**Background**

Integrators build laser welding cells for job shops and order the arm from a catalogue. They need a floor-standing, six-axis laser welding robot arm, complete with a fibre-laser welding head and a camera that shows the weld spot. The controller and laser source stand in their own cabinets. We plan 300 arms a year.

**Goals**

- Payload 50 kg at the tool flange, including the head. Load moments up to 110 N·m about the first two wrist axes and 55 N·m about the last.
- Reach 2,038 mm from the swivel axis to the wrist centre, in every direction round the base. In front, the wrist centre works from 300 mm above the floor to 2.1 m.
- Speed between seams: 150°/s on the three main axes, 250°/s on the wrist axes.
- Repeatability ±0.1 mm at the flange.
- The camera picture stays on the spot when the height of the work varies.
- At least 25 mm between nozzle and work.
- Spatter on the optics is dealt with in minutes, without re-aiming.
- Axis positions survive a month without power.

**Constraints**

- Mass under 950 kg with the head, for a 1 t shop hoist.
- Base, without plugs, within 1,050 × 700 mm of floor; M20 anchors.
- If control fails, a mechanical stop holds each main axis just past its range.
- Indoor shop with welding fume and spatter.
- Tool flange to ISO 9409-1-80-6-M8.
- Laser: 1,070 nm through a QBH fibre connector. Camera: C-mount.
- Fibre, cooling water (6 mm tube), gas (8 mm tube) and camera lines hang from the cell's boom, not from the arm.
- 400 V motor supply from the controller. Also 24 user lines (24 V, 1 A) and air (3/8 inch, 5 bar), taken from the base to outlets on the upper arm.

**Design reasoning**

**What the load asks of each joint**

The worst pose is the arm stretched level. The flange then stands 2,038 + 175 = 2,213 mm from the swivel axis and 1,883 mm from the shoulder, so the payload alone puts 490 N × 1.883 m = 923 N·m on the shoulder. With the arm's own weight I estimate 3,090 N·m.

The links are 870 mm from shoulder to elbow, then 200 across and 814 along to the wrist centre. With the shoulder 330 mm out, reach is 330 + 870 + √(200² + 814²) = 2,038 mm. The shoulder is 690 mm high, so the wrist centre rises to 2,398 mm.

**Choices that shape the arm**

| Question | Chosen | Alternative, and why it loses |
|---|---|---|
| Wrist motors | Behind the elbow, driving through three concentric shafts | At the wrist, three 3.2 kg motors load the shoulder with 9.6 × 9.81 × 1.708 = 161 N·m, about twice what they do behind the elbow. Each is also over 160 mm long, beside the seam |
| Swivel drive | Motor beside the axis, hollow reducer, harness up the middle | With a motor on the axis the harness goes outside. Half a turn round the 510 mm drum takes 0.8 m of slack each way, in the spatter |
| Swivel stop | Sliding pawl | A fixed 32 mm post with two 50 mm buffers and a 36 mm dog at R277 costs 168/277 rad = 35°, leaving a blind sector |
| Camera | Looks down the beam by reflection in a dichroic splitter | A camera 72 mm to the side, 200 mm up, shifts its picture 0.36 mm per mm of work height |

The lower arm stands beside the forearm's plane, so the forearm can fold past it. The offset twists the turret, which I accept.

**Motors against reducers**

Available torque is motor torque × ratio × efficiency.

| Axis | Needed, N·m | Available, N·m | Reducer rating, N·m |
|---|---|---|---|
| Swivel | acceleration only | 28.4 × 127.6 × 0.80 = 2,899 | 3,136 |
| Shoulder | 3,090 (estimate) | 28.4 × 142.4 × 0.85 = 3,438 | 7,000 |
| Elbow | 900 (estimate) | 18.6 × 141 × 0.85 = 2,229 | 3,136 |
| Roll | 110 | 2.39 × 106.7 × 0.70 = 178 | 217 |
| Bend | 110 | 2.39 × 106.7 × 0.67 = 171 | 217 |
| Twist | 55 | 2.39 × 106.7 × 0.55 = 140 | 113 |

The twist reducer, not its motor, limits that axis. The large shoulder reducer is there for stiffness. Every motor has a holding brake.

**Three shafts inside one forearm**

The roll tube (Ø50, bore 32) surrounds the bend tube (Ø28, bore 17), which surrounds the 15 mm twist shaft. The front bearing locates each shaft. The rear one slides against a wave spring, which takes up warming and length tolerance.

The twist shaft needs 250/6 × 80 = 3,333 rpm, and slightly more when the other wrist axes turn too. Held only at its ends, 803 mm apart, a 15 mm steel bar whirls at (π/2)√(EI/mL⁴) = 47 Hz, or 2,800 rpm. A steady bearing cuts the longest span to 605 mm and lifts this to about 5,000 rpm.

At the wrist, mitre gears turn the bend drive through one corner and the twist drive through two, with three equal spur gears between. A fork carries the tool side. The bend reducer's bearing locates it, and a floating bearing opposite supports it.

**Stopping a runaway**

Twice rated motor torque alone gives these buffer loads:

- Swivel: 5,798 N·m at R277 is 20.9 kN, or 9.3 MPa on a 40 × 56 mm pad.
- Shoulder: 6,876 N·m at R250 is 27.5 kN, or 6.2 MPa on Ø75.
- Elbow: 4,458 N·m at R176 is 25.3 kN, or 9.8 MPa on 48 × 54 mm.

Weight can push the same way. With the moments estimated above, it brings the shoulder's buffer to 9.0 MPa and the elbow's to 11.7 MPa.

The swivel pawl slides 42 mm either way, so the turret stops about 1.7° past each half turn.

**Castings, gears and sheet**

| Pieces | Material | Process |
|---|---|---|
| Base, motor plate | Cast iron | Sand cast, milled |
| Turret, lower arm | Ductile iron | Sand cast with cores, milled |
| Elbow housing, forearm, wrist housing, fork | Aluminium A356 | Sand cast with cores, bored |
| Spur gears | 42CrMo4 | Turned, hobbed, induction hardened, bores ground |
| Long shafts, cross shafts | 42CrMo4 | Turned, seats ground |
| Bend stub, cartridges, idler pin, tool flange | C45 | Turned |
| Stop pawl, pawl block, stop sector | S355 | Milled |
| Guards, harness brackets | S355 | Laser cut, bent where needed, coated |
| Head blocks and rings | Aluminium 6061-T6 | Milled or turned, anodised |
| Nozzle tip | Brass C360 | Turned, nickel plated |

At 300 a year, casting suits the hollow links. It asks for 1.2° of draft and 4 to 6 mm of stock on machined faces. Aluminium goes where weight has the longest lever.

The lower arm is a closed box, 230 × 118 mm at its waist with 11 mm walls. Taken as square-cornered, its section modulus is about 414,000 mm³, so the shoulder's peak torque gives about 17 MPa.

Motors, reducers, mitre gears, bearings, seals, optics and camera are bought.

**A head that hangs on one plate**

Five blocks stack along the beam, each centred on the next by a dowel and a diamond pin. A 20 mm steel plate carries them. The 200 mm focusing lens sits so that the focus falls about 36 mm below the nozzle.

The cover glass is in a drawer held by two M4 screws, so it comes out without touching a lens. The camera mirror tilts on an O-ring to bring the crosshair to the spot.

**Cables through a turning base**

About 1.1 m of harness joins the clamp in the base to the first one on the turret. It lies in a loose coil on an acetal disc in the drum, then rises through a 90 mm bore. The half turn each way becomes twist in that length. Outside, a sleeved harness passes the shoulder in a loop, climbs the lower arm and ends under a guard at the elbow. Nothing electrical passes the wrist.

The power and encoder sockets differ in size, so their plugs can't be swapped. Two lithium cells behind the connector plate keep the turn counts, and either can be changed while the other holds.

**Building and servicing it**

1. Anchor the base; fit the swivel reducer, stop and centre gear; lower the turret and fit its guards.
2. Fit the shoulder reducer, motor plate and motors; hang the lower arm, then the elbow.
3. Build forearm and wrist on the bench, bolt them on and add the wrist motors.
4. Fit the elbow's guards, harness and connector plate, then the head.

Gear rooms have grease nipples and outlets. Paired holes across each joint take a gauge for setting zero.

**Check against the brief**

| Target | Verdict |
|---|---|
| Payload and wrist moments | Met on calculated torque; the shoulder works at 90% of rated |
| Reach and height | Met: 2,038 mm all round, wrist centre from 300 mm, below which the links could still go (690 − 814 is under zero), to 2,398 mm |
| Speed | Met on swivel, which lifts nothing and asks 150/6 × 127.6 = 3,190 rpm of a 4,000 rpm motor, and on twist, where 750 W × 0.55 / 4.36 rad/s gives 95 N·m against 55. Roll and bend to be tested at full moment: at 250°/s, 750 W × 0.67 / 4.36 rad/s gives the bend axis 115 N·m against 110 plus the wrist's own weight. Elbow to be tested: at 150°/s, 2,900 W × 0.85 / 2.62 rad/s gives 940 N·m against an estimated 900. Before release the moments of the wrist's and forearm's own weight must be worked out: above 5 N·m at the bend axis, 10 N·m at the roll axis (750 W × 0.70 / 4.36 rad/s gives 120 N·m), or 940 N·m in all at the elbow, that axis needs a larger motor. **Missed on the shoulder at full reach**: 4,400 W × 0.85 / 2.62 rad/s gives 1,430 N·m against 3,090. Question for the buyer before release: is 69°/s enough there (4,400 W × 0.85 / 3,090 N·m = 1.21 rad/s)? If not, the shoulder needs a motor of about 9.5 kW (3,090 × 2.62 / 0.85), with a larger amplifier and cables and stronger stops |
| Repeatability | To be tested. Swivel gear backlash alone allows 0.2/118/34.6 × 2,213 = 0.11 mm in all |
| Picture on the spot | Met by the shared axis; alignment to be tested |
| Nozzle distance | Met: about 36 mm |
| Spatter on optics | Drawer provided; time to be tested |
| Position memory | Met: 2,400 mAh / 0.18 mA is about 18 months on one cell |
| Mass | Met by estimate: 855 kg |
| Floor space | Met: 911 × 624 mm including sockets |
| Solid stops | Not yet shown at the drives' peak torque plus weight: the buffers' permitted pressure must be had from their maker, and the strength of dogs, pawl, sector and screws worked out. **Missed at the shoulder's forward end on a level floor**: the elbow ring, 168 mm in radius, touches the floor at about 127°, before the stop at 137°, so the controller must limit that end. Before release the turret's front stop face must move, and the shoulder's range shrink with it, so that everything at the elbow stays clear of the floor even with the buffer crushed and the steel part named below bent. **Missed at full speed**: an estimated 1 to 2 kJ exceeds what the swivel and shoulder buffers absorb, so buffers and pawl are renewed and zeros reset. The swivel's pawl is made to bend and take up the rest; the shoulder still needs a steel part that does so, and before release a crash at full speed, load and reach must prove that these two stops and the elbow's still hold their axes just past their range |
| Fume and spatter | Seals, guards and sleeve fitted; to be tested |
| Interfaces and services | Met: flange, M20 anchors, 400 V motors, QBH, C-mount, water and gas fittings, 24 lines and air. The head's fibre, water, gas and camera lines plug in from outside and hang from the cell's boom |

Three weak spots remain. I estimate 1.8 mm of sag under 50 kg, and 0.8 mm at the tool from turret flexing under the same force sideways. The elbow cable loop bends to about 52 mm radius where its air hose needs 50; the radius has to be worked out over the elbow's whole travel, and the loop lengthened if it falls short. With the elbow fully folded, the wrist can meet the turret, so the controller must bar those poses.

None of the shoulder changes named in the check above is in the model yet: it still has the 4,400 W motor, the front stop at 137° and the range that goes with it, and it lacks the steel part that bends.

design.py (build123d, millimetres) builds the pieces and their assembly, and ends with product, the parts list, where each made piece names the folder of its shop programs. Its other words: bodies: what moves as one, the first standing still; joins: how the copies of a body hold; joints: a tree, each at 0 in the pose drawn; stops: copies that meet at the end of a range; couples: gears, screws, belts and cables; followers: pushed along until they touch; order: each copy with the way it comes from, and how far; show: about six seconds of the product at work; stands: false if it is held, hung or bolted down; mounted: what a wall, door or bench holds; pushed: stays until it is moved on; yearly: how many are made in a year; spec: the ratings, loads, sizes and flows of such a product; drives: what moves each axis; tools: tool points with their payload; harnesses: wires and cables with their ends, holds and runs, cut to length. Part 1 of 6:

FILE: design.py
"""Six-axis laser welding robot: 50 kg payload, 2,038 mm reach, with a fibre welding head and camera."""
import math
from collections import namedtuple
from functools import cache

from build123d import *


# ---------------------------------------------------------------- axes and pose
SHOULDER_OUT, SHOULDER_HIGH = 330, 690
ARM_LENGTH, ELBOW_OFFSET, FOREARM_LENGTH, WRIST_LENGTH = 870, 200, 814, 175
LEAN, RISE, ROLL = 36.5, 34, -135  # lower arm back from plumb, forearm above level, wrist about the forearm
SHOULDER_RANGE, ELBOW_RANGE, OVERRUN = (-135, 90), (-80, 180), 2  # the controller's limits, and how far past them the buffers are met
BEND = math.degrees(math.atan(-math.tan(math.radians(RISE)) / math.cos(math.radians(ROLL))))  # the tool axis is level

WORLD = Location()
ARM = Pos(-SHOULDER_OUT, 0, SHOULDER_HIGH) * Rot(0, LEAN, 0)  # z along the lower arm
ELBOW = ARM * Pos(0, 0, ARM_LENGTH) * Rot(0, RISE - LEAN, 0)  # -x along the forearm
FOREARM = ELBOW * Pos(0, 0, ELBOW_OFFSET) * Rot(0, -90, 0)  # z is axis 4
TUBES = FOREARM * Rot(0, 0, ROLL)
WRIST = TUBES * Pos(0, 0, FOREARM_LENGTH)  # y is axis 5
FORK = WRIST * Rot(0, BEND, 0)  # z is axis 6
TWIST = math.degrees(math.atan2(-Plane(FORK).x_dir.Z, Plane(FORK).y_dir.Z))  # the head hangs plumb
TOOL = FORK * Pos(0, 0, WRIST_LENGTH) * Rot(0, 0, TWIST)

# ---------------------------------------------------------------- shop standards
DRAFT, STOCK, RIDGE_STOCK, LEAD_IN = 1.2, 4, 6, 0.5  # a face across the parting has most stock on its ridge
SLOPE = math.tan(math.radians(DRAFT))
SLIP, PILOT_PLAY, TIGHT, PRESS = 0.02, 0.04, 0.01, 0.04  # on diameter: keyed hubs and spigots that centre gears, other spigots, bearing seats, pressed pins
CASE_PLAY = 0.1  # of the spigots of the three large reducers: H7/f7
PITCH = {3: 0.5, 4: 0.7, 5: 0.8, 6: 1, 8: 1.25, 10: 1.5, 12: 1.75, 16: 2, 20: 2.5}
CLEAR = {3: 3.4, 4: 4.5, 5: 5.5, 6: 6.6, 8: 9, 10: 11, 12: 13.5, 16: 17.5, 20: 22}
CAP_HEAD = {3: 5.5, 4: 7, 5: 8.5, 6: 10, 8: 13, 10: 16, 12: 18, 16: 24}  # ISO 4762
CAP_KEY = {3: 2.5, 4: 3, 5: 4, 6: 5, 8: 6, 10: 8, 12: 10, 16: 14}
COUNTERBORE = {4: 8, 5: 10, 6: 11, 8: 15, 10: 18, 12: 20, 16: 26, 20: 40}
HEX_HEAD = {4: (7, 2.8), 6: (10, 4), 8: (13, 5.3), 12: (18, 7.5)}  # ISO 4017: across flats, height
DRILL_POINT, JIG_POINT, LARGEST_TWIST_DRILL = 140, 118, 25
Key = namedtuple("Key", "width height sunk length")
KEYS = {10: Key(3, 3, 1.8, 12), 12: Key(4, 4, 2.5, 16), 19: Key(6, 6, 3.5, 25), 35: Key(10, 8, 5, 45),  # DIN 6885 A, by shaft
        25: Key(6, 4, 2.2, 14), 45: Key(8, 5, 3, 14)}  # low form, for tubes
ShaftEnd = namedtuple("ShaftEnd", "screw deep washer thick")
SHAFT_ENDS = {10: ShaftEnd(4, 10, 14, 1.5), 19: ShaftEnd(6, 16, 28, 3), 35: ShaftEnd(12, 28, 44, 4), 45: ShaftEnd(6, 16, 50, 3)}  # DIN 332 D threads and end washers, by shaft
ADD, CUT, COMMON = Mode.ADD, Mode.SUBTRACT, Mode.INTERSECT
ON_FLOOR = (Align.CENTER, Align.CENTER, Align.MIN)
FACING = {"+Z": Rot(0, 0, 0), "-Z": Rot(180, 0, 0), "+Y": Rot(-90, 0, 0), "-Y": Rot(90, 0, 0), "+X": Rot(0, 90, 0), "-X": Rot(0, -90, 0)}
CENTRE = [(0, 0)]


# ---------------------------------------------------------------- patterns
def polar(radius, angle, about=(0, 0)):
    return about[0] + radius * math.cos(math.radians(angle)), about[1] + radius * math.sin(math.radians(angle))


def ring(d, count, start=0.0, about=(0, 0)):
    return [polar(d / 2, start + 360 * k / count, about) for k in range(count)]


def oblong(u0, u1, v0, v1, radius=0):
    return [(u0, v0, radius), (u1, v0, radius), (u1, v1, radius), (u0, v1, radius)]


def square(side, radius=0):
    return oblong(-side / 2, side / 2, -side / 2, side / 2, radius)


def four(u, v):
    return [(u, v), (-u, v), (-u, -v), (u, -v)]


def spots(face, level, points=CENTRE):
    """Places on the face that looks along `face`; points are on the two other axes, in the order x, y, z."""
    k = "XYZ".index(face[1])
    return [Pos(*p[:k], level, *p[k:2]) * FACING[face] for p in points]


def spot(face, level, point=(0, 0)):
    return spots(face, level, [point])[0]


def lifted(places, height):
    return [p * Pos(0, 0, height) for p in places]


def within(frame, places):
    return [frame * p for p in places]


# ---------------------------------------------------------------- features
def across(axis, level):
    return {"X": Plane.YZ.offset(level), "Y": Plane.XZ.offset(-level), "Z": Plane.XY.offset(level)}[axis]


def outline(corners, plane=Plane.XY):
    """A sketch through corners (u, v) or (u, v, radius)."""
    points = [c[:2] for c in corners]
    if sum(a[0] * b[1] - a[1] * b[0] for a, b in zip(points, points[1:] + points[:1])) < 0:
        points.reverse()
    with BuildSketch(plane) as sketch:
        Polygon(*points, align=None)
        for corner in corners:
            if len(corner) > 2 and corner[2]:
                fillet(sketch.vertices().sort_by_distance((*corner[:2], 0))[0], corner[2])
    return sketch.sketch


def prism(corners, axis, start, end, mode=ADD, draft=0.0):
    """Extrudes an outline along an axis; with draft it narrows toward its end."""
    plane = across(axis, start)
    if plane.z_dir.dot(across(axis, end).origin - plane.origin) < 0:
        plane, corners = Plane(plane.origin, plane.x_dir, -plane.z_dir), [(c[0], -c[1], *c[2:]) for c in corners]
    extrude(outline(corners, plane), abs(end - start), taper=draft, mode=mode)


def ridge(parting, low, high, reach=400):
    """A section across the parting whose two faces have draft both ways."""
    drop = reach * SLOPE
    return [(parting - reach, low + drop), (parting, low), (parting + reach, low + drop), (parting + reach, high - drop), (parting, high), (parting - reach, high - drop)]


def turn(profile, place=WORLD, mode=ADD):
    """Revolves corners (radius, height) about the z axis of a place."""
    plane = Plane(place)
    revolve(outline(profile, Plane(place * Plane.XZ.location)), Axis(plane.origin, plane.z_dir), mode=mode)


def disc(d, start, end, bore=0):
    return [(bore / 2, start), (d / 2, start), (d / 2, end), (bore / 2, end)]


def stepped(start, *steps):
    """One side of a turned section, from steps (diameter, the height where it ends)."""
    levels = [start, *(end for _, end in steps)]
    return [(d / 2, z) for (d, end), low in zip(steps, levels) for z in (low, end)]


def section(outside, inside=None, lead=LEAD_IN):
    """The closed section of a turned piece, with a lead-in on each square outer corner."""
    inside = inside or [(0, outside[0][1]), (0, outside[-1][1])]
    points, result = [Vector(p) for p in outside + inside[::-1]], []
    for before, here, after in zip(points[-1:] + points, points, points[1:] + points[:1]):
        a, b = here - before, after - here
        if here.X and a.cross(b).Z > 0 and abs(a.dot(b)) < 1e-6 and min(a.length, b.length) > 2.2 * lead:
            result += [here - a.normalized() * lead, here + b.normalized() * lead]
        else:
            result.append(here)
    return [(p.X, p.Y) for p in result]


Holes = namedtuple("Holes", "kind places d depth through pitch above", defaults=(False, 0, 0))


def drilled(places, d, depth, through=True):
    return Holes("drill", places, d, depth, through)


def tapped(places, d, depth, through=False, pitch=0):
    return Holes("tap", places, d, depth, through, pitch or PITCH[d])


def reamed(places, d, depth, through=False):
    return Holes("ream", places, d, depth, through)


def sunk(places, d, depth, above=0):
    """Counterbores and spot faces; `above` is the metal that may stand over the place."""
    return Holes("sink", places, d, depth, above=above)


def bored(place, d, depth, above=0):
    return Holes("bore", [place], d, depth, above=above)


def seat(place, d, depth):
    """An H7 bore with a lead-in."""
    return Holes("seat", [place], d, depth)


def deep_seat(place, d, depth):
    """An H7 bore that no end mill reaches: drilled flat, then bored."""
    return Holes("deep", [place], d, depth)


def broken_edge(place, d):
    """A chamfer on the mouth of a drilled bore."""
    return Holes("edge", [place], d, 2 * LEAD_IN)


SQUEEZE, GROOVE_WIDE, STRETCH = 0.2, 1.75, 0.3  # of an O-ring's cord; a groove's width over its depth; on the ring's bore


def gland(size):
    """How deep an O-ring's seat is."""
    return size[1] * (1 - SQUEEZE)


def grooved(places, size):
    """Face grooves whose inner wall holds the O-ring by its stretch."""
    return Holes("groove", places, size[0] + STRETCH + 2 * GROOVE_WIDE * gland(size), gland(size))


def end_thread(shaft, z):
    return tapped(spots("+Z", z), SHAFT_ENDS[shaft].screw, SHAFT_ENDS[shaft].deep)


def mastering_hole(place):
    """One on each side of a joint: the two pins of the mastering gauge go in only when the axis is at zero"""
    return Holes("gauge", [place], 6, 7)


def pilot(holes):
    """Diameter and full depth of the drill for a drilled, tapped or reamed hole."""
    if holes.kind == "tap":
        return round((holes.d - holes.pitch) * 20) / 20, holes.depth + (4 if holes.through else 3) * holes.pitch
    if holes.kind == "ream":
        return holes.d - 0.2, holes.depth + 1
    if holes.kind == "gauge":  # reamed to its floor in a jig
        return holes.d - 0.2, holes.depth + 0.1
    return holes.d, holes.depth + 0.5 * holes.through


def full_depth(holes):
    """How far the tap or reamer goes."""
    return holes.depth + (2 * holes.pitch or 0.5) * holes.through


def drill(*features):
    tools = []
    for holes in features:
        r, (core, deep) = holes.d / 2, pilot(holes)
        mouth = [(r + LEAD_IN, 0), (r, -LEAD_IN)] if holes.kind in ("seat", "edge") else [(r, holes.above)]
        wall = [(r, -full_depth(holes))] + [(core / 2, -full_depth(holes)), (core / 2, -deep)] * (core < holes.d)
        pointed = holes.kind in ("drill", "tap", "ream", "gauge") and core <= LARGEST_TWIST_DRILL
        point = JIG_POINT if holes.kind == "gauge" else DRILL_POINT
        inner = r - GROOVE_WIDE * holes.depth if holes.kind == "groove" else 0
        with BuildPart(mode=Mode.PRIVATE) as tool:
            turn([(inner, holes.above), *mouth, *wall, (inner, -deep - pointed * core / 2 / math.tan(math.radians(point / 2)))])
        tools += [place * tool.part for place in holes.places]
    add(tools, mode=CUT, clean=False)


def slot(place, length, width, depth, mode=CUT):
    """A round-ended slot along x of a place, below it."""
    with BuildSketch(Plane(place), mode=Mode.PRIVATE) as sketch:
        SlotOverall(length, width)
    extrude(sketch.sketch, -depth, mode=mode)


def key_spot(shaft, z):
    return spot("+X", shaft / 2, (0, z))


def keyseat(shaft, z):
    key = KEYS[shaft]
    slot(key_spot(shaft, z) * Pos(0, 0, 1), key.length, key.width, key.sunk + 1)


def keyway_top(shaft):
    return shaft / 2 + KEYS[shaft].height - KEYS[shaft].sunk + 0.2


def keyway(shaft, start, end):
    prism(oblong(0, keyway_top(shaft), -KEYS[shaft].width / 2, KEYS[shaft].width / 2), "Z", start, end, CUT)


def hexagon(flats):
    return ring(flats / math.cos(math.radians(30)), 6)


def even(rows, count):
    """Rows at even steps of their first number, on curves that pass through the given ones without overshoot."""
    rates = [[(v - u) / (b[0] - a[0]) for u, v in zip(a, b)] for a, b in zip(rows, rows[1:])]
    slopes = [rates[0], *([2 * p * q / (p + q) if p * q > 0 else 0 for p, q in zip(a, b)] for a, b in zip(rates, rates[1:])), rates[-1]]
    result = []
    for i in range(count):
        s = rows[0][0] + (rows[-1][0] - rows[0][0]) * i / (count - 1)
        k = max(n for n in range(len(rows) - 1) if rows[n][0] <= s)
        h = rows[k + 1][0] - rows[k][0]
        t = (s - rows[k][0]) / h
        result.append([(1 + 2 * t) * (1 - t) ** 2 * a + t * (1 - t) ** 2 * h * p + t * t * (3 - 2 * t) * b + t * t * (t - 1) * h * q
                       for a, b, p, q in zip(rows[k], rows[k + 1], slopes[k], slopes[k + 1])])
    return result


# A sheet piece is a panel with flanges. A flange stands on the edge a to b of its panel, which lies to the left of that edge;
# its own u runs from b to a, and its v away from the bend.
Panel = namedtuple("Panel", "corners holes flanges", defaults=((), ()))
Flange = namedtuple("Flange", "a b angle radius panel")


def hinge_of(flange):
    return Pos(*flange.b) * Rot(0, 0, math.degrees(math.atan2(flange.a[1] - flange.b[1], flange.a[0] - flange.b[0])))


def fold(panel, thickness, place=WORLD):
    extrude(outline(panel.corners, Plane(place)), thickness)
    drill(*[drilled(within(place, spots("+Z", thickness, points)), d, thickness) for d, points in panel.holes])
    for flange in panel.flanges:
        edge = place * hinge_of(flange)
        height = thickness + flange.radius if flange.angle > 0 else -flange.radius
        centre = Plane(edge * Pos(0, 0, height))
        cut = outline(oblong(0, math.dist(flange.a, flange.b), 0, thickness), Plane(edge * Plane.XZ.location))
        revolve(cut, Axis(centre.origin, centre.x_dir * math.copysign(1, flange.angle)), abs(flange.angle))
        fold(flange.panel, thickness, edge * Pos(0, 0, height) * Rot(flange.angle, 0, 0) * Pos(0, 0, -height))


Teeth = namedtuple("Teeth", "module count start end")
# Backlash of a mesh, half of it off each gear. Spurs are hobbed and then hardened: theirs, by module, covers that and the play of the centres.
PRESSURE_ANGLE, BACKLASH, MITRE_BACKLASH = 20, {1.5: 0.18, 2: 0.2}, 0.04


def flank(module, count, backlash, past=0.0):
    """Points (radius, half the tooth's angle) up an involute flank."""
    pitch, alpha = module * count / 2, math.radians(PRESSURE_ANGLE)
    base, root, tip = pitch * math.cos(alpha), pitch - 1.25 * module, pitch + module + past
    points = []
    for k in range(6):
        r = root + (tip - root) * k / 5
        roll = math.acos(min(base / r, 1))
        points.append((r, math.degrees((math.pi * module - backlash) / (4 * pitch) + math.tan(alpha) - alpha - math.tan(roll) + roll)))
    return points


def cut_teeth(teeth):
    """Spur teeth, the first on +x."""
    side, step = flank(teeth.module, teeth.count, BACKLASH[teeth.module], 0.1), 360 / teeth.count
    low, high = [polar(r, a) for r, a in side], [polar(r, step - a) for r, a in side]
    with BuildPart(mode=Mode.PRIVATE) as gap:
        with BuildSketch(Plane.XY.offset(teeth.start - 1)):
            with BuildLine():
                Spline(*low)
                Polyline(low[-1], polar(side[-1][0] + 1, step / 2), high[-1])
                Spline(*high)
                Line(low[0], high[0])
            make_face()
        extrude(amount=teeth.end - teeth.start + 2, dir=(0, 0, 1))
    with PolarLocations(0, teeth.count):
        add(gap.part, mode=CUT, clean=False)


def tip_of(teeth):
    return teeth.module * (teeth.count + 2)


def meshed(driver, angle, follower, toward):
    """The angle at which a gear meshes with a driver that stands at `angle`; `toward` leads from the driver to it."""
    return toward + 180 + (180 + (toward - angle) * driver) / follower


# ================================================================ bought units
# AC servo motors: z along the shaft, the flange's face at 0, the angled sockets on +x.
Motor = namedtuple("Motor", "side flange spigot circle screw shaft collar reach stator brake encoder socket aim")
MAIN_MOTOR = Motor(180, 18, 114.3, 200, 12, 35, 9, 79, 170, 55, 40, 40, "+Z")
ELBOW_MOTOR = MAIN_MOTOR._replace(stator=125, brake=48, encoder=36, socket=28, aim="+Y")
WRIST_MOTOR = Motor(80, 8, 70, 90, 6, 19, 6, 40, 100, 38, 28, 21, "+Z")
MOTORS = {"swivel": MAIN_MOTOR._replace(reach=65), "shoulder": MAIN_MOTOR._replace(aim="+Y"), "elbow": ELBOW_MOTOR,
          "roll": WRIST_MOTOR._replace(aim="-Y"), "bend": WRIST_MOTOR._replace(aim="+Y"), "twist": WRIST_MOTOR}
MOTOR_SPIGOT, SHAFT_SHOULDER, ENCODER_SOCKET, AIR_GAP, GASKET = 3, 6, 15, 0.5, 0.5


def motor_bolts(motor, about=(0, 0)):
    return ring(motor.circle, 4, 45, about)


def motor_key(motor):
    return motor.reach - 3 - KEYS[motor.shaft].length / 2


def motor_body(motor):
    """A square with its corners fluted for the screws."""
    half, flute = motor.side / 2 - 2, motor_bolts(motor)[0][0] - motor.screw
    quarter = [(half, flute, 2), (flute, flute, motor.screw * 0.8), (flute, half, 2)]
    return [(*polar(math.hypot(u, v), math.degrees(math.atan2(v, u)) + a), r) for a in (0, 90, 180, 270) for u, v, r in quarter]


def power_knee(motor):
    """Where the socket turns, on the brake housing, whose front face is its origin."""
    return Pos(motor.side / 2 + motor.socket / 2 + 3, -motor.side / 7, -motor.brake / 2) * FACING[motor.aim]


def encoder_knee(motor):
    return Pos(motor.side / 2 + ENCODER_SOCKET / 2 + 5, motor.side / 7, 2 - motor.encoder / 2) * FACING[motor.aim]


def angled_socket(knee, d, foot):
    x, y, z = knee.position
    turn([(0, d), (d / 2, d), (d / 2, -d / 2 - 2, d / 4), (0, -d / 2 - 2)], knee)
    turn(disc(d - 2, foot, x), spot("+X", 0, (y, z)))


def make_motor_stator(motor):
    with BuildPart() as part:
        prism(square(motor.side, motor.screw), "Z", -motor.flange, 0)
        prism(motor_body(motor), "Z", -motor.stator, -motor.flange)
        chamfer(part.edges().group_by(Axis.Z)[0], 1)
        turn(disc(motor.spigot - SLIP, 0, MOTOR_SPIGOT))
        turn([(0, -motor.stator), *stepped(-motor.stator, (motor.side / 2 + 2 * AIR_GAP, -motor.flange), (motor.shaft + SHAFT_SHOULDER + 0.1, MOTOR_SPIGOT)),
              (0, MOTOR_SPIGOT)], mode=CUT)
        drill(drilled(spots("+Z", 0, motor_bolts(motor)), CLEAR[motor.screw], motor.flange))
    return part.part


def motor_gasket(motor):
    return Panel(square(motor.side, motor.screw), [(CLEAR[motor.screw], motor_bolts(motor)), (motor.spigot + 0.6, CENTRE)])


def make_main_motor_gasket():
    with BuildPart() as part:
        fold(motor_gasket(MAIN_MOTOR), GASKET)
    return part.part


def make_wrist_motor_gasket():
    with BuildPart() as part:
        fold(motor_gasket(WRIST_MOTOR), GASKET)
    return part.part


def make_motor_rotor(motor):
    with BuildPart() as part:
        turn(section(stepped(-motor.stator - motor.brake - 10, (motor.shaft, -motor.stator + AIR_GAP), (motor.side / 2, -motor.flange - AIR_GAP),
                             (motor.shaft + SHAFT_SHOULDER, motor.collar), (motor.shaft - SLIP, motor.reach))))
        keyseat(motor.shaft, motor_key(motor))
        drill(end_thread(motor.shaft, motor.reach))
    return part.part


def make_motor_brake(motor):
    with BuildPart() as part:
        prism(motor_body(motor), "Z", -motor.brake, 0)
        chamfer(part.edges().group_by(Axis.Z)[0], 1)
        angled_socket(power_knee(motor), motor.socket, motor.side / 3)
        turn(disc(motor.shaft + 0.1, -motor.brake, 0), mode=CUT)
    return part.part


def make_motor_encoder(motor):
    with BuildPart() as part:
        turn([(0, 0), (motor.side * 0.42, 0), (motor.side * 0.4, -motor.encoder, 6), (0, -motor.encoder)])
        angled_socket(encoder_knee(motor), ENCODER_SOCKET, motor.side / 4)
        turn(disc(motor.shaft + 0.1, -11, 0), mode=CUT)
    return part.part


# Reducers for robots come in cases made for the robot; only their gear sets are those of the catalogue.
Reducer = namedtuple("Reducer", "case bore output face hollow pilot case_screw case_bolts grip output_bolts input input_bore key seals dowel dowels way way_at drain", defaults=(0,))


def bolt_groups(start, *bolts):
    """Three groups between the reducer's cranks, from (radius, angle off the group's middle)."""
    return [polar(r, start + group + a) for group in (0, 120, 240) for r, off in bolts for a in sorted({-off, off})]


SWIVEL_REDUCER = Reducer(
    case=stepped(-20, (400 - CASE_PLAY, 0), (484, 38), (466, 66)), bore=340, output=426, face=113, hollow=151, pilot=(0, 0),
    case_screw=16, case_bolts=ring(452, 16, 11.25), grip=20,
    output_bolts={16: [polar(165, angle) for angle in (44, 158, 136, 22, 0, -40, -62, -84, -106, -128)]},
    input=stepped(50.5, (150, 123), (116 - SLIP, 127)), input_bore=106, key=0, seals=((280, 3), None),
    dowel=16, dowels=[polar(180, 11), polar(180, -117)], way=8, way_at=(0, 100), drain=12)
SHOULDER_REDUCER = Reducer(
    case=stepped(-28, (300 - CASE_PLAY, -22), (460, 0), (345 - CASE_PLAY, 30), (336, 150)), bore=270, output=318, face=180, hollow=61, pilot=(100, 6),
    case_screw=12, case_bolts=ring(430, 24), grip=0,
    output_bolts={16: bolt_groups(90, (92, 10), (118, 0)), 12: bolt_groups(90, (138, 12), (138, 25), (114, 28))},
    input=stepped(-45, (60, 120)), input_bore=35, key=35, seals=((300, 3), (380, 3)), dowel=16, dowels=[polar(136, 250)], way=8, way_at=(0, -88))
ELBOW_REDUCER = Reducer(
    case=stepped(-30, (280 - CASE_PLAY, 0), (328, 23), (280, 45)), bore=220, output=252, face=105, hollow=61, pilot=(100, 6),
    case_screw=12, case_bolts=ring(304, 16, 15.5), grip=23,
    output_bolts={16: bolt_groups(30, (82, 12)), 10: bolt_groups(30, (111, 6.5), (111, 19.5), (111, 32.5))},
    input=stepped(-85, (60, 40)), input_bore=35, key=35, seals=((240, 2), (254, 3)), dowel=16, dowels=[polar(95, 210)], way=8, way_at=(0, 80))
WRIST_REDUCER = Reducer(  # axes 4 and 5
    case=stepped(-6, (100 - SLIP, 0), (150, 12), (124, 34)), bore=84, output=128, face=50, hollow=60.1, pilot=(70, 4),
    case_screw=5, case_bolts=ring(139, 12, 15), grip=12, output_bolts={6: ring(114, 12, 15)},
    input=stepped(-4, (60, 46)), input_bore=45, key=45, seals=((90, 2), (116, 2)), dowel=6, dowels=[(57, 0)], way=5, way_at=(0, -30))
TWIST_REDUCER = Reducer(
    case=stepped(-6, (80 - SLIP, 0), (126, 10), (102, 21)), bore=66, output=96, face=30, hollow=40.1, pilot=(60, 2),
    case_screw=5, case_bolts=ring(114, 8, 22.5), grip=10, output_bolts={6: ring(34, 6)},
    input=stepped(-24, (10 - SLIP, -9), (14, -4), (40, 14)), input_bore=0, key=10, seals=(None, (90, 2)), dowel=6, dowels=[(0, -40)], way=4, way_at=(0, -26), drain=15.5)
GREASE_SEAL = (10, 2)  # round the way by which the grease leaves a carrier
DOWEL_DEPTH = {6: 8, 16: 20}  # in a reducer's output, by diameter
INPUT_GRIP, INPUT_RECESS = 36, (52, 13)  # under an input gear's draw bolt; in a wave generator's hub
MASTERING_SIDE = Rot(0, 0, 45)  # of axes 1 and 6
CABLE_TUBE, CABLE_BORE = 100, 90
CENTRE_GEAR_BOLTS = ring(134, 6)
SMALL_MITRE_KEY = 18.5  # from the point where the two axes cross


def seal_levels(reducer):
    """Heights of the faces that hold the output's and the case's O-ring."""
    return reducer.face, reducer.case[0 if reducer is ELBOW_REDUCER else 1][1]


def seal_groove(size, place):
    bore, cord = size
    turn(disc(bore + 2 * cord, -cord * (1 - SQUEEZE), 0, bore - 0.8 * cord), place, CUT)


def seal_spot(reducer, side):
    cord = reducer.seals[side][1]
    return Pos(0, 0, seal_levels(reducer)[side] + (1 if side else -1) * cord * (1 - SQUEEZE) / 2)


def drain_spot(reducer):
    """On the case, beyond the gear set as the grease goes."""
    r = next(r for r, z in reducer.case if z > reducer.drain)
    return spot("+Y" if reducer.way_at[1] > 0 else "-Y", math.copysign(r, reducer.way_at[1]), (0, reducer.drain))


def drain_port(reducer):
    return tapped([drain_spot(reducer)], VENT, 8)


def make_reducer_case(reducer):
    low, high = reducer.case[0][1], reducer.case[-1][1]
    with BuildPart() as part:
        turn(section(reducer.case, stepped(low, (reducer.bore + 8, low + 5), (reducer.bore, high)), 1))
        drill(drilled(spots("+Z", reducer.grip, reducer.case_bolts), CLEAR[reducer.case_screw], reducer.grip - low))
        if reducer is SWIVEL_REDUCER:  # scallops for the screw heads
            for x, y in reducer.case_bolts:
                slot(Pos(x, y, high) * Rot(0, 0, math.degrees(math.atan2(y, x))) * Pos(20, 0), 76, 36, high - reducer.grip)
        else:
            seal_groove(reducer.seals[1], spot("-Z", seal_levels(reducer)[1]))
        if reducer is ELBOW_REDUCER:
            drill(reamed(spots("+Z", reducer.grip, SECTOR_DOWELS), SECTOR_DOWEL, SECTOR_FOOT))
        if reducer.drain:
            (r, step), outlet = reducer.case[-2], drain_spot(reducer)
            drill(drain_port(reducer), drilled([outlet], GREASE_WAY, abs(outlet.position.Y) - reducer.bore / 2),
                  mastering_hole(MASTERING_SIDE * spot("+X", r, (0, (step + high) / 2))))
    return part.part


def make_reducer_output(reducer):
    low, high, (spigot, proud) = reducer.case[0][1] + 1, reducer.case[-1][1], reducer.pilot
    steps = [(reducer.bore + 7, low + 3.9), (reducer.bore - 0.1, high + 0.1), (reducer.output, reducer.face)]
    with BuildPart() as part:
        turn(section(stepped(low, *steps, *[(spigot - SLIP, reducer.face + proud)] * bool(spigot)), lead=0.8))
        if reducer is SWIVEL_REDUCER:
            turn(disc(CABLE_TUBE, low, reducer.face), mode=CUT)
            turn(disc(reducer.hollow, reducer.input[0][1] - AIR_GAP, reducer.face), mode=CUT)
            drill(mastering_hole(MASTERING_SIDE * spot("+X", reducer.output / 2, (0, high + 12))))
        else:
            turn(disc(reducer.hollow, low, reducer.input[-1][1] + AIR_GAP), mode=CUT)
        if reducer.drain:
            fed, level = reducer.face if reducer is SWIVEL_REDUCER else low, reducer.drain
            turn(disc(reducer.way, fed, level), Pos(*reducer.way_at), CUT)
            turn(disc(reducer.way + 1, 0.85 * reducer.way_at[1], drain_spot(reducer).position.Y), spot("+Y", 0, (0, level)), CUT)
            turn(disc(reducer.bore, level - reducer.way, level + reducer.way, reducer.bore - reducer.way), mode=CUT)
        else:
            turn(disc(reducer.way, low, reducer.face + proud), Pos(*reducer.way_at), CUT)
        drill(reamed(spots("+Z", reducer.face, reducer.dowels), reducer.dowel, DOWEL_DEPTH[reducer.dowel]))
        if reducer is WRIST_REDUCER:
            turn(disc(reducer.input_bore + 7, low, reducer.face + proud), mode=CUT)
        for size, points in reducer.output_bolts.items():
            top = reducer.face + proud * (math.hypot(*points[0]) < spigot / 2)
            drill(tapped(spots("+Z", top, points), size, 2 * size + 1))
        if reducer.seals[0]:
            seal_groove(reducer.seals[0], spot("+Z", reducer.face))
    return part.part


def make_reducer_input(reducer):
    low, high = reducer.input[0][1], reducer.input[-1][1]
    recess = [(INPUT_RECESS[0], low + INPUT_RECESS[1])] * (reducer is WRIST_REDUCER)
    with BuildPart() as part:
        turn(section(reducer.input, stepped(low, *recess, (reducer.input_bore, high))))
        if reducer is SWIVEL_REDUCER:
            drill(tapped(spots("+Z", reducer.input[1][1], CENTRE_GEAR_BOLTS), 6, 13))
        elif reducer is TWIST_REDUCER:
            keyseat(reducer.key, CROSS_SPACING + SMALL_MITRE_KEY - FORK_FACE)
        else:
            keyway(reducer.key, low, high)
    return part.part


def make_input_gear(reducer, shaft_end):
    """The input of a cycloidal reducer; a draw bolt pulls the floor of its bore onto the end of the motor's shaft."""
    low, high, screw = reducer.input[0][1], reducer.input[-1][1], SHAFT_ENDS[reducer.key].screw
    with BuildPart() as part:
        turn(section(reducer.input, stepped(low, (reducer.input_bore, shaft_end), (CLEAR[screw], shaft_end + INPUT_GRIP), (COUNTERBORE[screw], high))))
        keyway(reducer.key, low, shaft_end)
    return part.part


# Hardened and ground mitre gears from a gear maker, with keyway and set screw hole: the cone's apex at the origin
Mitre = namedtuple("Mitre", "module count face bore front hub back screw")
LARGE_MITRE = Mitre(2, 28, 10, 25, 23, 40, 49, 5)
SMALL_MITRE = Mitre(1.5, 20, 6, 10, 12, 20, 26, 4)


def mitre_screw(mitre):
    return spot("+Y", mitre.hub / 2, (0, mitre.back - mitre.screw))


def make_mitre_gear(mitre):
    cone, lean = mitre.module * mitre.count / math.sqrt(2), math.sqrt(0.5)
    side = [(r * lean, (2 * cone - r) * lean, a / lean) for r, a in flank(mitre.module, mitre.count / lean, MITRE_BACKLASH)]  # on the back cone
    (root, root_z, _), (tip, tip_z, _), toe, step = side[0], side[-1], 1 - mitre.face / cone, 360 / mitre.count

    def gap(z):
        low = [polar(r * z / h, a) for r, h, a in side]
        high = [polar(r * z / h, step - a) for r, h, a in side]
        with BuildSketch(Plane.XY.offset(z)) as sketch:
            with BuildLine():
                Spline(*low)
                Polyline(low[-1], polar(1.05 * tip * z / tip_z, step / 2), high[-1])
                Spline(*high)
                Line(low[0], high[0])
            make_face()
        return sketch.sketch

    with BuildPart() as cutter:
        loft([gap(tip_z * toe - 1), gap(root_z + 1)], ruled=True)
    with BuildPart() as part:
        turn([(mitre.bore / 2, mitre.front), ((tip + tip_z) * toe - mitre.front, mitre.front), (tip * toe, tip_z * toe), (tip, tip_z),
              (root - 2, root_z + 2), (mitre.hub / 2, root_z + 2), (mitre.hub / 2, mitre.back), (mitre.bore / 2, mitre.back)])
        with PolarLocations(0, mitre.count):
            add(cutter.part, mode=CUT)
        keyway(mitre.bore, 0, mitre.back)
        drill(drilled([mitre_screw(mitre)], mitre.screw, mitre.hub / 2))
    return part.part


BEARINGS = {6001: (12, 28, 8), 6005: (25, 47, 12), 6009: (45, 75, 16), 6701: (12, 18, 4), 6801: (12, 21, 5), 6805: (25, 37, 7), 6808: (40, 52, 7), 6824: (120, 150, 16)}


def make_bearing_ring(number, outer):
    bore, outside, width = BEARINGS[number]
    race = bore + 0.32 * (outside - bore)
    with BuildPart() as part:
        turn(disc(outside, 0, width, race + 0.1) if outer else disc(race, 0, width, bore))
        chamfer(part.edges().filter_by(GeomType.CIRCLE).group_by(SortBy.RADIUS)[-outer], 0.3)
        with Locations((0, 0, width / 2)):
            Torus(race / 2, 0.45 if outer else 0.5, mode=ADD if outer else CUT)
    return part.part


def make_o_ring(bore, cord):
    with BuildPart() as part:
        Torus((bore + cord) / 2, cord / 2)
    return part.part


def make_lip_seal(bore, outside, width):
    a, b = bore / 2, outside / 2
    with BuildPart() as part:
        turn([(a + 1, 0), (b, 0), (b, width), (b - 1.5, width), (b - 1.5, 2), (a + 2.5, 2), (a + 2, width - 1), (a - 0.2, width - 2)])
    return part.part


WaveSpring = namedtuple("WaveSpring", "bore outside strip free fitted newtons")
WAVE_SPRINGS = {6009: WaveSpring(63, 74.4, 0.8, 6, 3, 240), 6805: WaveSpring(31, 36.6, 0.4, 3.4, 2, 60), 6801: WaveSpring(17, 20.7, 0.25, 2.2, 1.5, 25)}  # by bearing
WAVES, WAVE_BITE = 3, 0.1


def make_wave_spring(spring):
    r, swing = (spring.bore + spring.outside) / 4, (spring.fitted - spring.strip) / 2 + WAVE_BITE
    with BuildPart() as wave:
        for phase in range(0, 361, 30):
            height = spring.fitted / 2 + swing * math.sin(math.radians(phase))
            with BuildSketch(Plane(Rot(0, 0, phase / WAVES) * Pos(r, 0, height) * Plane.XZ.location)):
                Rectangle((spring.outside - spring.bore) / 2, spring.strip)
        loft()
    with BuildPart() as part:
        with PolarLocations(0, WAVES):
            add(wave.part)
    return part.part


Groove = namedtuple("Groove", "d start end")
CIRCLIP = (42.5, 50.5, 1.75)  # DIN 471, for a shaft of 45: bore, outside, thickness


def make_circlip():
    bore, outside, thick = CIRCLIP
    with BuildPart() as part:
        turn(disc(outside, 0, thick, bore))
        prism(oblong(bore / 2, bore / 2 + 6.7, -9, 9, 2), "Z", 0, thick)
        prism(oblong(0, outside, -2, 2), "Z", 0, thick, CUT)
        drill(drilled(spots("+Z", thick, [(bore / 2 + 4, -5.5), (bore / 2 + 4, 5.5)]), 2.5, thick))
    return part.part


def cut_groove(groove):
    turn(disc(2 * groove.d, groove.start, groove.end, groove.d), mode=CUT)


# Urethane buffers on a steel back. Those at the ends of axes 1 to 3 bear their drive's peak torque at under 10 MPa, and are renewed after a crash at speed.
Buffer = namedtuple("Buffer", "d high stud reach")
REST_BUFFER, SHOULDER_BUFFER = Buffer(32, 18, 8, 12), Buffer(75, 40, 12, 18)
Pad = namedtuple("Pad", "wide long high")
SWIVEL_PAD, ELBOW_PAD, PAD_SCREWS = Pad(40, 56, 50), Pad(48, 54, 36), [(0, -13), (0, 13)]
PAD_THREADS = tapped(spots("-Z", 0, PAD_SCREWS), 6, 10)


def make_buffer(buffer):
    r, core = buffer.d / 2, buffer.stud / 2
    with BuildPart() as part:
        turn([(0, -buffer.reach), (core, -buffer.reach), (core, 0), (r, 0), (r - 1, buffer.high, 5), (0, buffer.high)])
    return part.part


def make_pad(pad):
    with BuildPart() as part:
        Box(*pad, align=ON_FLOOR)
        fillet(part.edges(), 5)
        drill(PAD_THREADS)
    return part.part


def pad_holes(pads, wall):
    """For the screws that hold pads from behind a wall."""
    return drilled([place for pad in pads for place in within(pad, spots("-Z", -wall, PAD_SCREWS))], CLEAR[PAD_THREADS.d], wall)


def make_key(shaft):
    key = KEYS[shaft]
    with BuildPart() as part:
        slot(Pos(0, 0, key.height - key.sunk), key.length - 0.1, key.width, key.height, ADD)
    return part.part


@cache
def make_screw(standard, d, length):
    tip = min(0.6, 0.12 * d)
    with BuildPart() as part:
        turn([(0, -length), (d / 2 - tip, -length), (d / 2, tip - length), (d / 2, 0), (0, 0)])
        if standard == "ISO4762":
            turn([(0, 0), (CAP_HEAD[d] / 2, 0), (CAP_HEAD[d] / 2, 0.9 * d), (CAP_HEAD[d] / 2 - 0.09 * d, d), (0, d)])
            prism(hexagon(CAP_KEY[d]), "Z", 0.45 * d, d, CUT)
        elif standard == "ISO4017":
            prism(hexagon(HEX_HEAD[d][0]), "Z", 0, HEX_HEAD[d][1])
        else:
            prism(hexagon(d / 2), "Z", -d / 2, 0, CUT)
    return part.part


def make_round(d, height, bore=0):
    """Washers, spacers, flat glass, caps and pads."""
    with BuildPart() as part:
        turn(disc(d, 0, height, bore))
    return part.part


def make_anchor_stud():
    with BuildPart() as part:
        turn([(0, -ANCHOR_HIGH), (10, -ANCHOR_HIGH), (10, -2), (8, 0), (0, 0)])
    return part.part


def make_dowel(d, length):
    with BuildPart() as part:
        turn(section(stepped(0, (d, length)), lead=d / 10))
    return part.part


# By diameter: the width of a land and the head's play. The hole may stray by nearly diameter x play / (2 x land) either way.
DIAMOND_HEADS = {4: (0.8, 0.04), 6: (1, 0.04), 8: (1.2, 0.04), 12: (2, 0.08), 16: (2, 0.12)}
DIAMOND_FLANK, DIAMOND_PRESS = 30, 0.025  # degrees off the line through both lands; the ground r6 shank's interference in its reamed hole


def make_diamond_pin(d, length, shank):
    """A round shank, and a head that is relieved along x and bears on two lands"""
    width, play = DIAMOND_HEADS[d]
    land = width / 2
    with BuildPart() as part:
        turn(section(stepped(0, (d + DIAMOND_PRESS, shank), (d - play, length)), lead=d / 10))
        for side in (-1, 1):
            prism([(side * land, -d / 2), (side * (land + d / 2 * math.tan(math.radians(DIAMOND_FLANK))), 0), (side * land, d / 2), (side * d, d / 2), (side * d, -d / 2)],
                  "Z", shank, length, CUT)
    return part.part


GREASE_THREAD, GREASE_PITCH, GREASE_REACH = 10, 1, 5.5  # DIN 71412 A, M10 x 1
VENT, GREASE_WAY = 6, 5


def grease_port(place, depth):
    return tapped([place], GREASE_THREAD, depth, True, GREASE_PITCH)


def vent_port(place, depth):
    """It lies beyond the gears from its nipple, and its plug is taken out while grease is pumped in"""
    return tapped([place], VENT, depth, True)


def long_port(name, place, depth, thread=GREASE_THREAD):
    """A nipple's or a vent's thread, and the drilling from it to its room."""
    return {name: tapped([place], thread, 7.5, pitch=GREASE_PITCH), f"{name}_way": drilled([place], GREASE_WAY, depth)}


def make_grease_nipple():
    with BuildPart() as part:
        turn([(0, -GREASE_REACH), (GREASE_THREAD / 2, -GREASE_REACH), (GREASE_THREAD / 2, 1), (2.4, 6), (3.4, 8.5, 1.5), (2, 10.5), (0, 10.5)])
        prism(hexagon(11), "Z", 0, 4)
    return part.part


# ================================================================ base
FOOT_LONG, FOOT_WIDE, FOOT_THICK = 390, 312, 32  # half length, half width, full thickness
DRUM, DRUM_TOP, DRUM_WALL, DECK, BASE_FLOOR, BASE_RELIEF = 510, 185, 13, 28, 18, 6
BOX_BACK, BOX_HALF, BOX_LOW, BOX_TOP, BOX_WALL, BOX_STEP = 488, 147, 12, 280, 10, 308
BASE_PARTING, WASHER_SEAT = 20, 2
LOCATING_EDGE = oblong(-70, 70, -FOOT_WIDE - 18, 14 - FOOT_WIDE, 9)  # milled, for lining the robot up on its floor plate
BOX_MOUTH = oblong(-124, 124, 36, 256, 20)
FOOT_HALF = [(-FOOT_LONG, -175, 50), (-FOOT_LONG, -FOOT_WIDE, 45), (-128, -FOOT_WIDE, 10), (-108, 12 - FOOT_WIDE, 10), (108, 12 - FOOT_WIDE, 10),
             (128, -FOOT_WIDE, 10), (FOOT_LONG - 34, -FOOT_WIDE, 20), (FOOT_LONG - 8, 36 - FOOT_WIDE, 20), (FOOT_LONG - 8, -175, 30), (330, -120, 10)]
FOOT = [(-296, 0, 190), *FOOT_HALF, *[(x, -y, r) for x, y, r in FOOT_HALF[::-1]]]
FLOOR_HOLES = four(280, 198) + four(238, 250)
FLOOR_BOLTS = [FLOOR_HOLES[k] for k in (1, 2, 4, 7)]
ANCHOR_HIGH = 70  # the anchor studs are drawn from the floor up
PLATE_BOLTS = [(y, z) for y in (-133, 133) for z in (28, 146, 240)] + [(y, z) for y in (-50, 50) for z in (25, 268)]
BOX_RIM = oblong(BOX_BACK - 14, BOX_BACK + 44, -BOX_HALF - 5, BOX_HALF + 5, 7)
INNER_EARTH, OUTER_EARTH = spot("+X", BOX_STEP + 16, (100, 225)), (352, -172)
BOX_SCREW = spot("+Z", BOX_TOP, (458, 20))
GLIDE_BOLTS = [polar(182, angle) for angle in (-80, -30)]  # on the side that the harness never sweeps
DOG_RADIUS = 277  # of the stop of axis 1
PAWL_SEAT, PAWL_BOLTS = Pos(DOG_RADIUS, 0, 178), four(16.5, 121.5)
PAWL_PAD = oblong(DOG_RADIUS - 32, DOG_RADIUS + 32, -BOX_HALF - 12, BOX_HALF + 12, 11)
SWIVEL = Pos(0, 0, DRUM_TOP)
BASE_HOLES = dict(
    floor_bolts=drilled(spots("-Z", 0, FLOOR_HOLES), CLEAR[20], FOOT_THICK),
    dowel_holes=reamed(spots("-Z", 0, four(345, 270)), 16, FOOT_THICK, True),
    locating_holes=drilled(spots("-Z", 0, four(293, 270) + four(319, 234)), 18, FOOT_THICK),
    jack_threads=tapped(spots("-Z", 0, four(192, 268)), 20, FOOT_THICK, True),
    glide_threads=tapped(spots("-Z", BASE_RELIEF, GLIDE_BOLTS), 6, BASE_FLOOR - BASE_RELIEF, True),
    earth_thread=tapped(spots("-Z", 0, [OUTER_EARTH]), 8, FOOT_THICK, True),
    **{f"washer_seat_{k}": bored(place, COUNTERBORE[20], WASHER_SEAT) for k, place in enumerate(spots("+Z", FOOT_THICK, FLOOR_BOLTS), 1)},
    reducer_seat=seat(SWIVEL, 400, DECK + 8),
    reducer_threads=tapped(spots("+Z", DRUM_TOP, SWIVEL_REDUCER.case_bolts), 16, DECK + 2, True),
    stop_threads=tapped(within(PAWL_SEAT, spots("+Z", 0, PAWL_BOLTS)), 12, 22, True),
    box_thread=tapped([BOX_SCREW], 8, BOX_WALL, True),
    plate_threads=tapped(spots("+X", BOX_BACK, PLATE_BOLTS), 6, 12))
INNER_EARTH_THREAD = tapped([INNER_EARTH * spot("-Z", -12)], 6, 12, True)


def base_skin():
    """The casting's outside, with its machining stock; the box runs on into the core's print."""
    r, back = DRUM / 2, BOX_BACK + 40
    with BuildPart() as part:
        prism(FOOT, "Z", BASE_PARTING, FOOT_THICK, draft=DRAFT)
        fillet(part.edges().group_by(Axis.Z)[-1], 4)
        prism(FOOT, "Z", BASE_PARTING, -STOCK, draft=DRAFT)
        turn([(0, BASE_PARTING), (r + 20, BASE_PARTING), (r + 20, FOOT_THICK - 1), (r, FOOT_THICK, 14), (r - 4, DRUM_TOP - 3, 5), (r - 12, DRUM_TOP - 3, 2.5),
              (r - 13, DRUM_TOP + STOCK), (0, DRUM_TOP + STOCK)])
        for front, top, rear in ((200, DRUM_TOP - 5, BOX_STEP + 40), (BOX_STEP, BOX_TOP, back)):
            with BuildPart():
                prism(oblong(front, rear, -BOX_HALF, BOX_HALF, 10), "Z", BASE_PARTING, top, draft=DRAFT)
                fillet(edges().group_by(Axis.Z)[-1], 4)
        prism(oblong(BOX_STEP, back, -BOX_HALF, BOX_HALF, 10), "Z", BASE_PARTING, BOX_LOW, draft=DRAFT)
        for end in (BOX_LOW - 1, BOX_TOP):
            prism(BOX_RIM, "Z", BASE_PARTING, end, draft=DRAFT)
        turn([(0, -STOCK), (232, -STOCK), (230, BASE_RELIEF, 5), (0, BASE_RELIEF)], mode=CUT)  # relief in the underside
        for side in (-1, 1):  # finger notches in the box's upper edges
            prism([(side * 150, 248), (side * 137, 252, 4), (side * 128, 284), (side * 150, 284)], "X", 366, 426, CUT)
    return part.part


def base_room():
    """The hollow, which runs out through the floor, the deck and the back"""
    r, half = DRUM / 2 - DRUM_WALL, BOX_HALF - BOX_WALL
    with BuildPart() as part:
        turn([(0, -40), (128, -40), (130, BASE_FLOOR), (r, BASE_FLOOR, 8), (r - 3, DRUM_TOP - DECK, 4), (196, DRUM_TOP - DECK), (194, DRUM_TOP + 40), (0, DRUM_TOP + 40)])
        prism([(-half, 26, 8), (half, 26, 8), (half - 4, DRUM_TOP - DECK - 1, 8), (4 - half, DRUM_TOP - DECK - 1, 8)], "X", 150, BOX_STEP + 30)
        prism([(-half, 24, 8), (half, 24, 8), (half - 5, 232, 8), (half - 22, BOX_TOP - BOX_WALL, 8), (22 - half, BOX_TOP - BOX_WALL, 8), (5 - half, 232, 8)],
              "X", BOX_STEP + 16, BOX_BACK - 20)
        prism(BOX_MOUTH, "X", BOX_BACK - 30, BOX_BACK + 20)
    return part.part


def make_base():
    with BuildPart() as part:
        add(base_skin())
        add(base_room(), mode=CUT)
        prism(oblong(-500, BOX_BACK, -400, 400), "Z", 0, 400, COMMON)
        turn(disc(DRUM, DRUM_TOP, DRUM_TOP + 10), mode=CUT)
        prism(LOCATING_EDGE, "Z", 0, FOOT_THICK, CUT)
        prism(PAWL_PAD, "Z", PAWL_SEAT.position.Z, DRUM_TOP, CUT)
        drill(*BASE_HOLES.values(), INNER_EARTH_THREAD)
    return part.part


# The turret's dog slides the pawl along its block onto one of two buffers, so that axis 1 is stopped just past a half turn either way.
# Two pins in the block's slots keep it upright. In a crash at speed its foot meets the block's end, and its upright bends and takes up the rest
PAWL_WIDE, PAWL_THICK, PAWL_HIGH, PAWL_FOOT, PAWL_TRAVEL, PAWL_PLAY = 43, 32, 121, (40, 28), 42, 0.3  # foot: half length, height
PAWL_PIN, PAWL_PINS = 16, [(-26, 15), (26, 15)]
PAWL_SIDE = [(PAWL_FOOT[0], 0, 2), (*PAWL_FOOT, 2), (PAWL_THICK / 2, PAWL_FOOT[1], 9), (PAWL_THICK / 2, PAWL_HIGH, 3)]
STOP_PAWL = [*PAWL_SIDE, *[(-u, v, r) for u, v, r in PAWL_SIDE[::-1]]]

PAWL_HOLES = dict(pins=reamed(spots("+Z", PAWL_WIDE, PAWL_PINS), PAWL_PIN, PAWL_WIDE, True))
PAWL_BLOCK_WIDE, PAWL_BLOCK_HIGH, PAWL_BLOCK_END, PAWL_ROOM = 60, 88, 27, PAWL_TRAVEL + PAWL_THICK / 2 + SWIVEL_PAD.high
PAWL_BLOCK = oblong(-PAWL_ROOM - PAWL_BLOCK_END, PAWL_ROOM + PAWL_BLOCK_END, 0, PAWL_BLOCK_HIGH, 1)
PAWL_POCKET = oblong(-PAWL_WIDE / 2 - PAWL_PLAY, PAWL_WIDE / 2 + PAWL_PLAY, -PAWL_ROOM, PAWL_ROOM, 6.5)
PIN_SLOT = (2 * PAWL_ROOM - 10, PAWL_PIN + PAWL_PLAY, 10)  # length, width, depth
PIN_SLOTS = {face: spot(face, side * PAWL_BLOCK_WIDE / 2, (0, PAWL_PINS[0][1])) * Rot(0, 0, 90) for face, side in (("+X", 1), ("-X", -1))}
SWIVEL_BUFFERS = [spot(face, side * PAWL_ROOM, (0, PAWL_BLOCK_HIGH - SWIVEL_PAD.long / 2)) for face, side in (("+Y", -1), ("-Y", 1))]
PAWL_BLOCK_HOLES = dict(bolts=drilled(spots("+Z", PAWL_BLOCK_HIGH, PAWL_BOLTS), CLEAR[12], PAWL_BLOCK_HIGH),
                        bolt_seats=sunk(spots("+Z", PAWL_BLOCK_HIGH, PAWL_BOLTS), COUNTERBORE[12], 19), buffer_screws=pad_holes(SWIVEL_BUFFERS, PAWL_BLOCK_END))


def make_pawl_block():
    with BuildPart() as part:
        prism(PAWL_BLOCK, "X", -PAWL_BLOCK_WIDE / 2, PAWL_BLOCK_WIDE / 2)
        prism(PAWL_POCKET, "Z", 0, PAWL_BLOCK_HIGH, CUT)
        for place in PIN_SLOTS.values():
            slot(place, *PIN_SLOT)
        drill(*PAWL_BLOCK_HOLES.values())
    return part.part


def make_stop_pawl():
    with BuildPart() as part:
        prism(STOP_PAWL, "Z", 0, PAWL_WIDE)
        drill(*PAWL_HOLES.values())
    return part.part


# The harness's coil slides on this disc, which covers the cast floor and its core hole; it goes in through the reducer's seat
GLIDE_DISC, GLIDE_THICK, GLIDE_WASHER = 396, 3, (18, 1.6, 6.4)


def make_glide_disc():
    with BuildPart() as part:
        turn(disc(GLIDE_DISC, 0, GLIDE_THICK))
        drill(drilled(spots("+Z", GLIDE_THICK, GLIDE_BOLTS), CLEAR[6], GLIDE_THICK))
    return part.part


# Connector plate: u along y, v along z
PLATE_THICK = 4
PLATE_HALF = 150  # the widest that the tumbler takes
BACK_PLATE = Location(Plane.YZ.offset(BOX_BACK))
Bulkhead = namedtuple("Bulkhead", "at pitch")  # heavy-duty housings, by the distance between their screws: neither hood fits the other's socket
POWER_INLET, ENCODER_INLET = Bulkhead((-88, 108), 130), Bulkhead((-24, 108), 83)  # sizes 24 B and 10 B
USER_INLET, AIR_INLET, EARTH_BAR_AT, EARTH_WASHER = (32, 134), (76, 134), (110, 112), 1
EARTH_BAR, EARTH_BAR_BOLTS, EARTH_WAYS, EARTH_PITCH = (10, 96, 12), [(0, -42), (0, 42)], 8, 9
INLET_BRACKET_BOLTS = [(20, 62), (74, 62)]
USER_BORE, USER_BOLTS, AIR_BORE = 30, four(15, 15), 20.5
BOARD_AT, BOARD_SIZE, BOARD_THICK, BOARD_BOLTS, BOARD_SPACER = (0, 206), (110, 76), 1.6, four(50, 33), 10
CELLS, CELL_PEGS = [(-22, 24), (-22, 4)], [(2.75, 6), (49.25, -6)]  # AA holders, from their plus pins
BOARD_POSTS = [(BOARD_AT[0] + u, BOARD_AT[1] + v) for u, v in BOARD_BOLTS]


def around(centres, points):
    return [(a + u, b + v) for a, b in centres for u, v in points]


def bulkhead_bolts(*inlets):
    return [point for inlet in inlets for point in around([inlet.at], four(16, inlet.pitch / 2))]


CONNECTOR_PLATE = Panel(oblong(-PLATE_HALF, PLATE_HALF, BOX_LOW, BOX_TOP + 2, 6),
                        [(CLEAR[6], PLATE_BOLTS + INLET_BRACKET_BOLTS), (USER_BORE, [USER_INLET]), (AIR_BORE, [AIR_INLET])])
CONNECTOR_THREADS = [tapped(spots("+Z", PLATE_THICK, points), d, PLATE_THICK, True) for d, points in (
    (4, bulkhead_bolts(POWER_INLET, ENCODER_INLET) + around([USER_INLET], USER_BOLTS) + around([EARTH_BAR_AT], EARTH_BAR_BOLTS)), (3, BOARD_POSTS))]
CONNECTOR_WINDOWS = [oblong(u - 17.5, u + 17.5, v - pitch / 2 + 10.5, v + pitch / 2 - 10.5, 3) for (u, v), pitch in (POWER_INLET, ENCODER_INLET)]


def make_connector_plate():
    with BuildPart() as part:
        fold(CONNECTOR_PLATE, PLATE_THICK)
        for window in CONNECTOR_WINDOWS:
            prism(window, "Z", 0, PLATE_THICK, CUT)
        drill(*CONNECTOR_THREADS)
    return part.part


def make_battery_board():
    with BuildPart() as part:
        Box(*BOARD_SIZE, BOARD_THICK, align=ON_FLOOR)
        drill(drilled(spots("+Z", BOARD_THICK, BOARD_BOLTS), 3.2, BOARD_THICK), drilled(spots("+Z", BOARD_THICK, around(CELLS, CELL_PEGS)), 2.64, BOARD_THICK))
    return part.part


def make_board_spacer():
    with BuildPart() as part:
        prism(hexagon(5.5), "Z", 0, BOARD_SPACER)
        turn(disc(3, -4, 0))
        turn(disc(3, BOARD_SPACER - 6, BOARD_SPACER), mode=CUT)
    return part.part


SOCKET_TAIL = 10  # how far a socket's insert stands behind its flange


def make_bulkhead_socket(inlet):
    half = inlet.pitch / 2
    with BuildPart() as part:
        prism(oblong(-21.5, 21.5, -half - 5, half + 5, 4), "Z", 0, 4)
        prism(oblong(-21, 21, 5 - half, half - 5, 5), "Z", 4, 29)
        prism(oblong(-17, 17, 11 - half, half - 11, 3), "Z", -SOCKET_TAIL, 0)
        prism(oblong(-17, 17, 9 - half, half - 9, 3), "Z", 14, 29, CUT)
        for side in ("+X", "-X"):
            turn(disc(8, 20, 27), Pos(0, 0, 18) * FACING[side])  # pins for the hood's lever
        drill(drilled(spots("+Z", 4, four(16, half)), CLEAR[4], 4))
    return part.part


def make_earth_bar():
    wide, long, high = EARTH_BAR
    ways = [(k - (EARTH_WAYS - 1) / 2) * EARTH_PITCH for k in range(EARTH_WAYS)]
    with BuildPart() as part:
        Box(wide, long, high, align=ON_FLOOR)
        for place in spots("+X", wide / 2, [(v, high / 2) for v in ways]):  # clamping screws
            turn(disc(6, 0, 3), place)
        drill(drilled(spots("+Z", high, [(0, v) for v in ways]), 4.5, high - 2, False), drilled(spots("+Z", high, EARTH_BAR_BOLTS), CLEAR[4], high))
    return part.part


def make_user_socket():
    with BuildPart() as part:
        prism(square(42, 4), "Z", 0, 4)
        turn(section(stepped(-SOCKET_TAIL, (USER_BORE - 1, 2), (30, 10), (34, 24))))  # with its cap
        drill(drilled(spots("+Z", 4, USER_BOLTS), CLEAR[4], 4))
    return part.part


AIR_TAIL, AIR_THREAD = 20, (16.662, 1.337)  # Rc 3/8


def make_air_union():
    with BuildPart() as part:
        prism(hexagon(24), "Z", 0, 14)
        turn(disc(20, -AIR_TAIL, 0))
        turn([(0, -AIR_TAIL), *stepped(-AIR_TAIL, (8, 2), (AIR_THREAD[0], 14)), (0, 14)], mode=CUT)
    return part.part


def make_nut(d, flats, height):
    with BuildPart() as part:
        prism(hexagon(flats), "Z", 0, height)
        turn(disc(d, 0, height), mode=CUT)
    return part.part


# ================================================================ axis 1 and turret
TURRET_LOW = DRUM_TOP + SWIVEL_REDUCER.face
TURRET_PARTING, TURRET_HUB, TURRET_RIM, TURRET_DECK = -10, 444, (303, 348), 371
RING_FRONT, RING_BACK, RING, BARREL_END, BARREL = -25, 5, 480, -143, 390
RING_NOTCHES = (93, 102)
WEB_FRONT, WEB_BACK, WEB_END, TROUGH_START = -78, -58, 135, -112
SHOULDER_AT = (-SHOULDER_OUT, SHOULDER_HIGH)
SHOULDER_AXIS = spot("+Y", 0, SHOULDER_AT)
TURRET_PLAN = [(-318, TURRET_PARTING), (-312, -70, 60), (-238, -236, 16), (-155, -240, 30), (-70, -282, 40), (100, -272, 40), (215, -170, 120), (280, -70, 30),
               (284, TURRET_PARTING), (278, 60, 60), (200, 190, 120), (115, 262, 40), (-115, 262, 40), (-255, 140, 120)]
WEB_EDGE = [(WEB_END + 2, 330), (WEB_END, 482, 8), (15, 492, 190), (-76, 590), (-162, 590), (-162, 720)]
PEDESTAL = [(-306, 305), (-200, 305), *WEB_EDGE, (-400, 720), (-455, 560), (-397, 410, 40)]
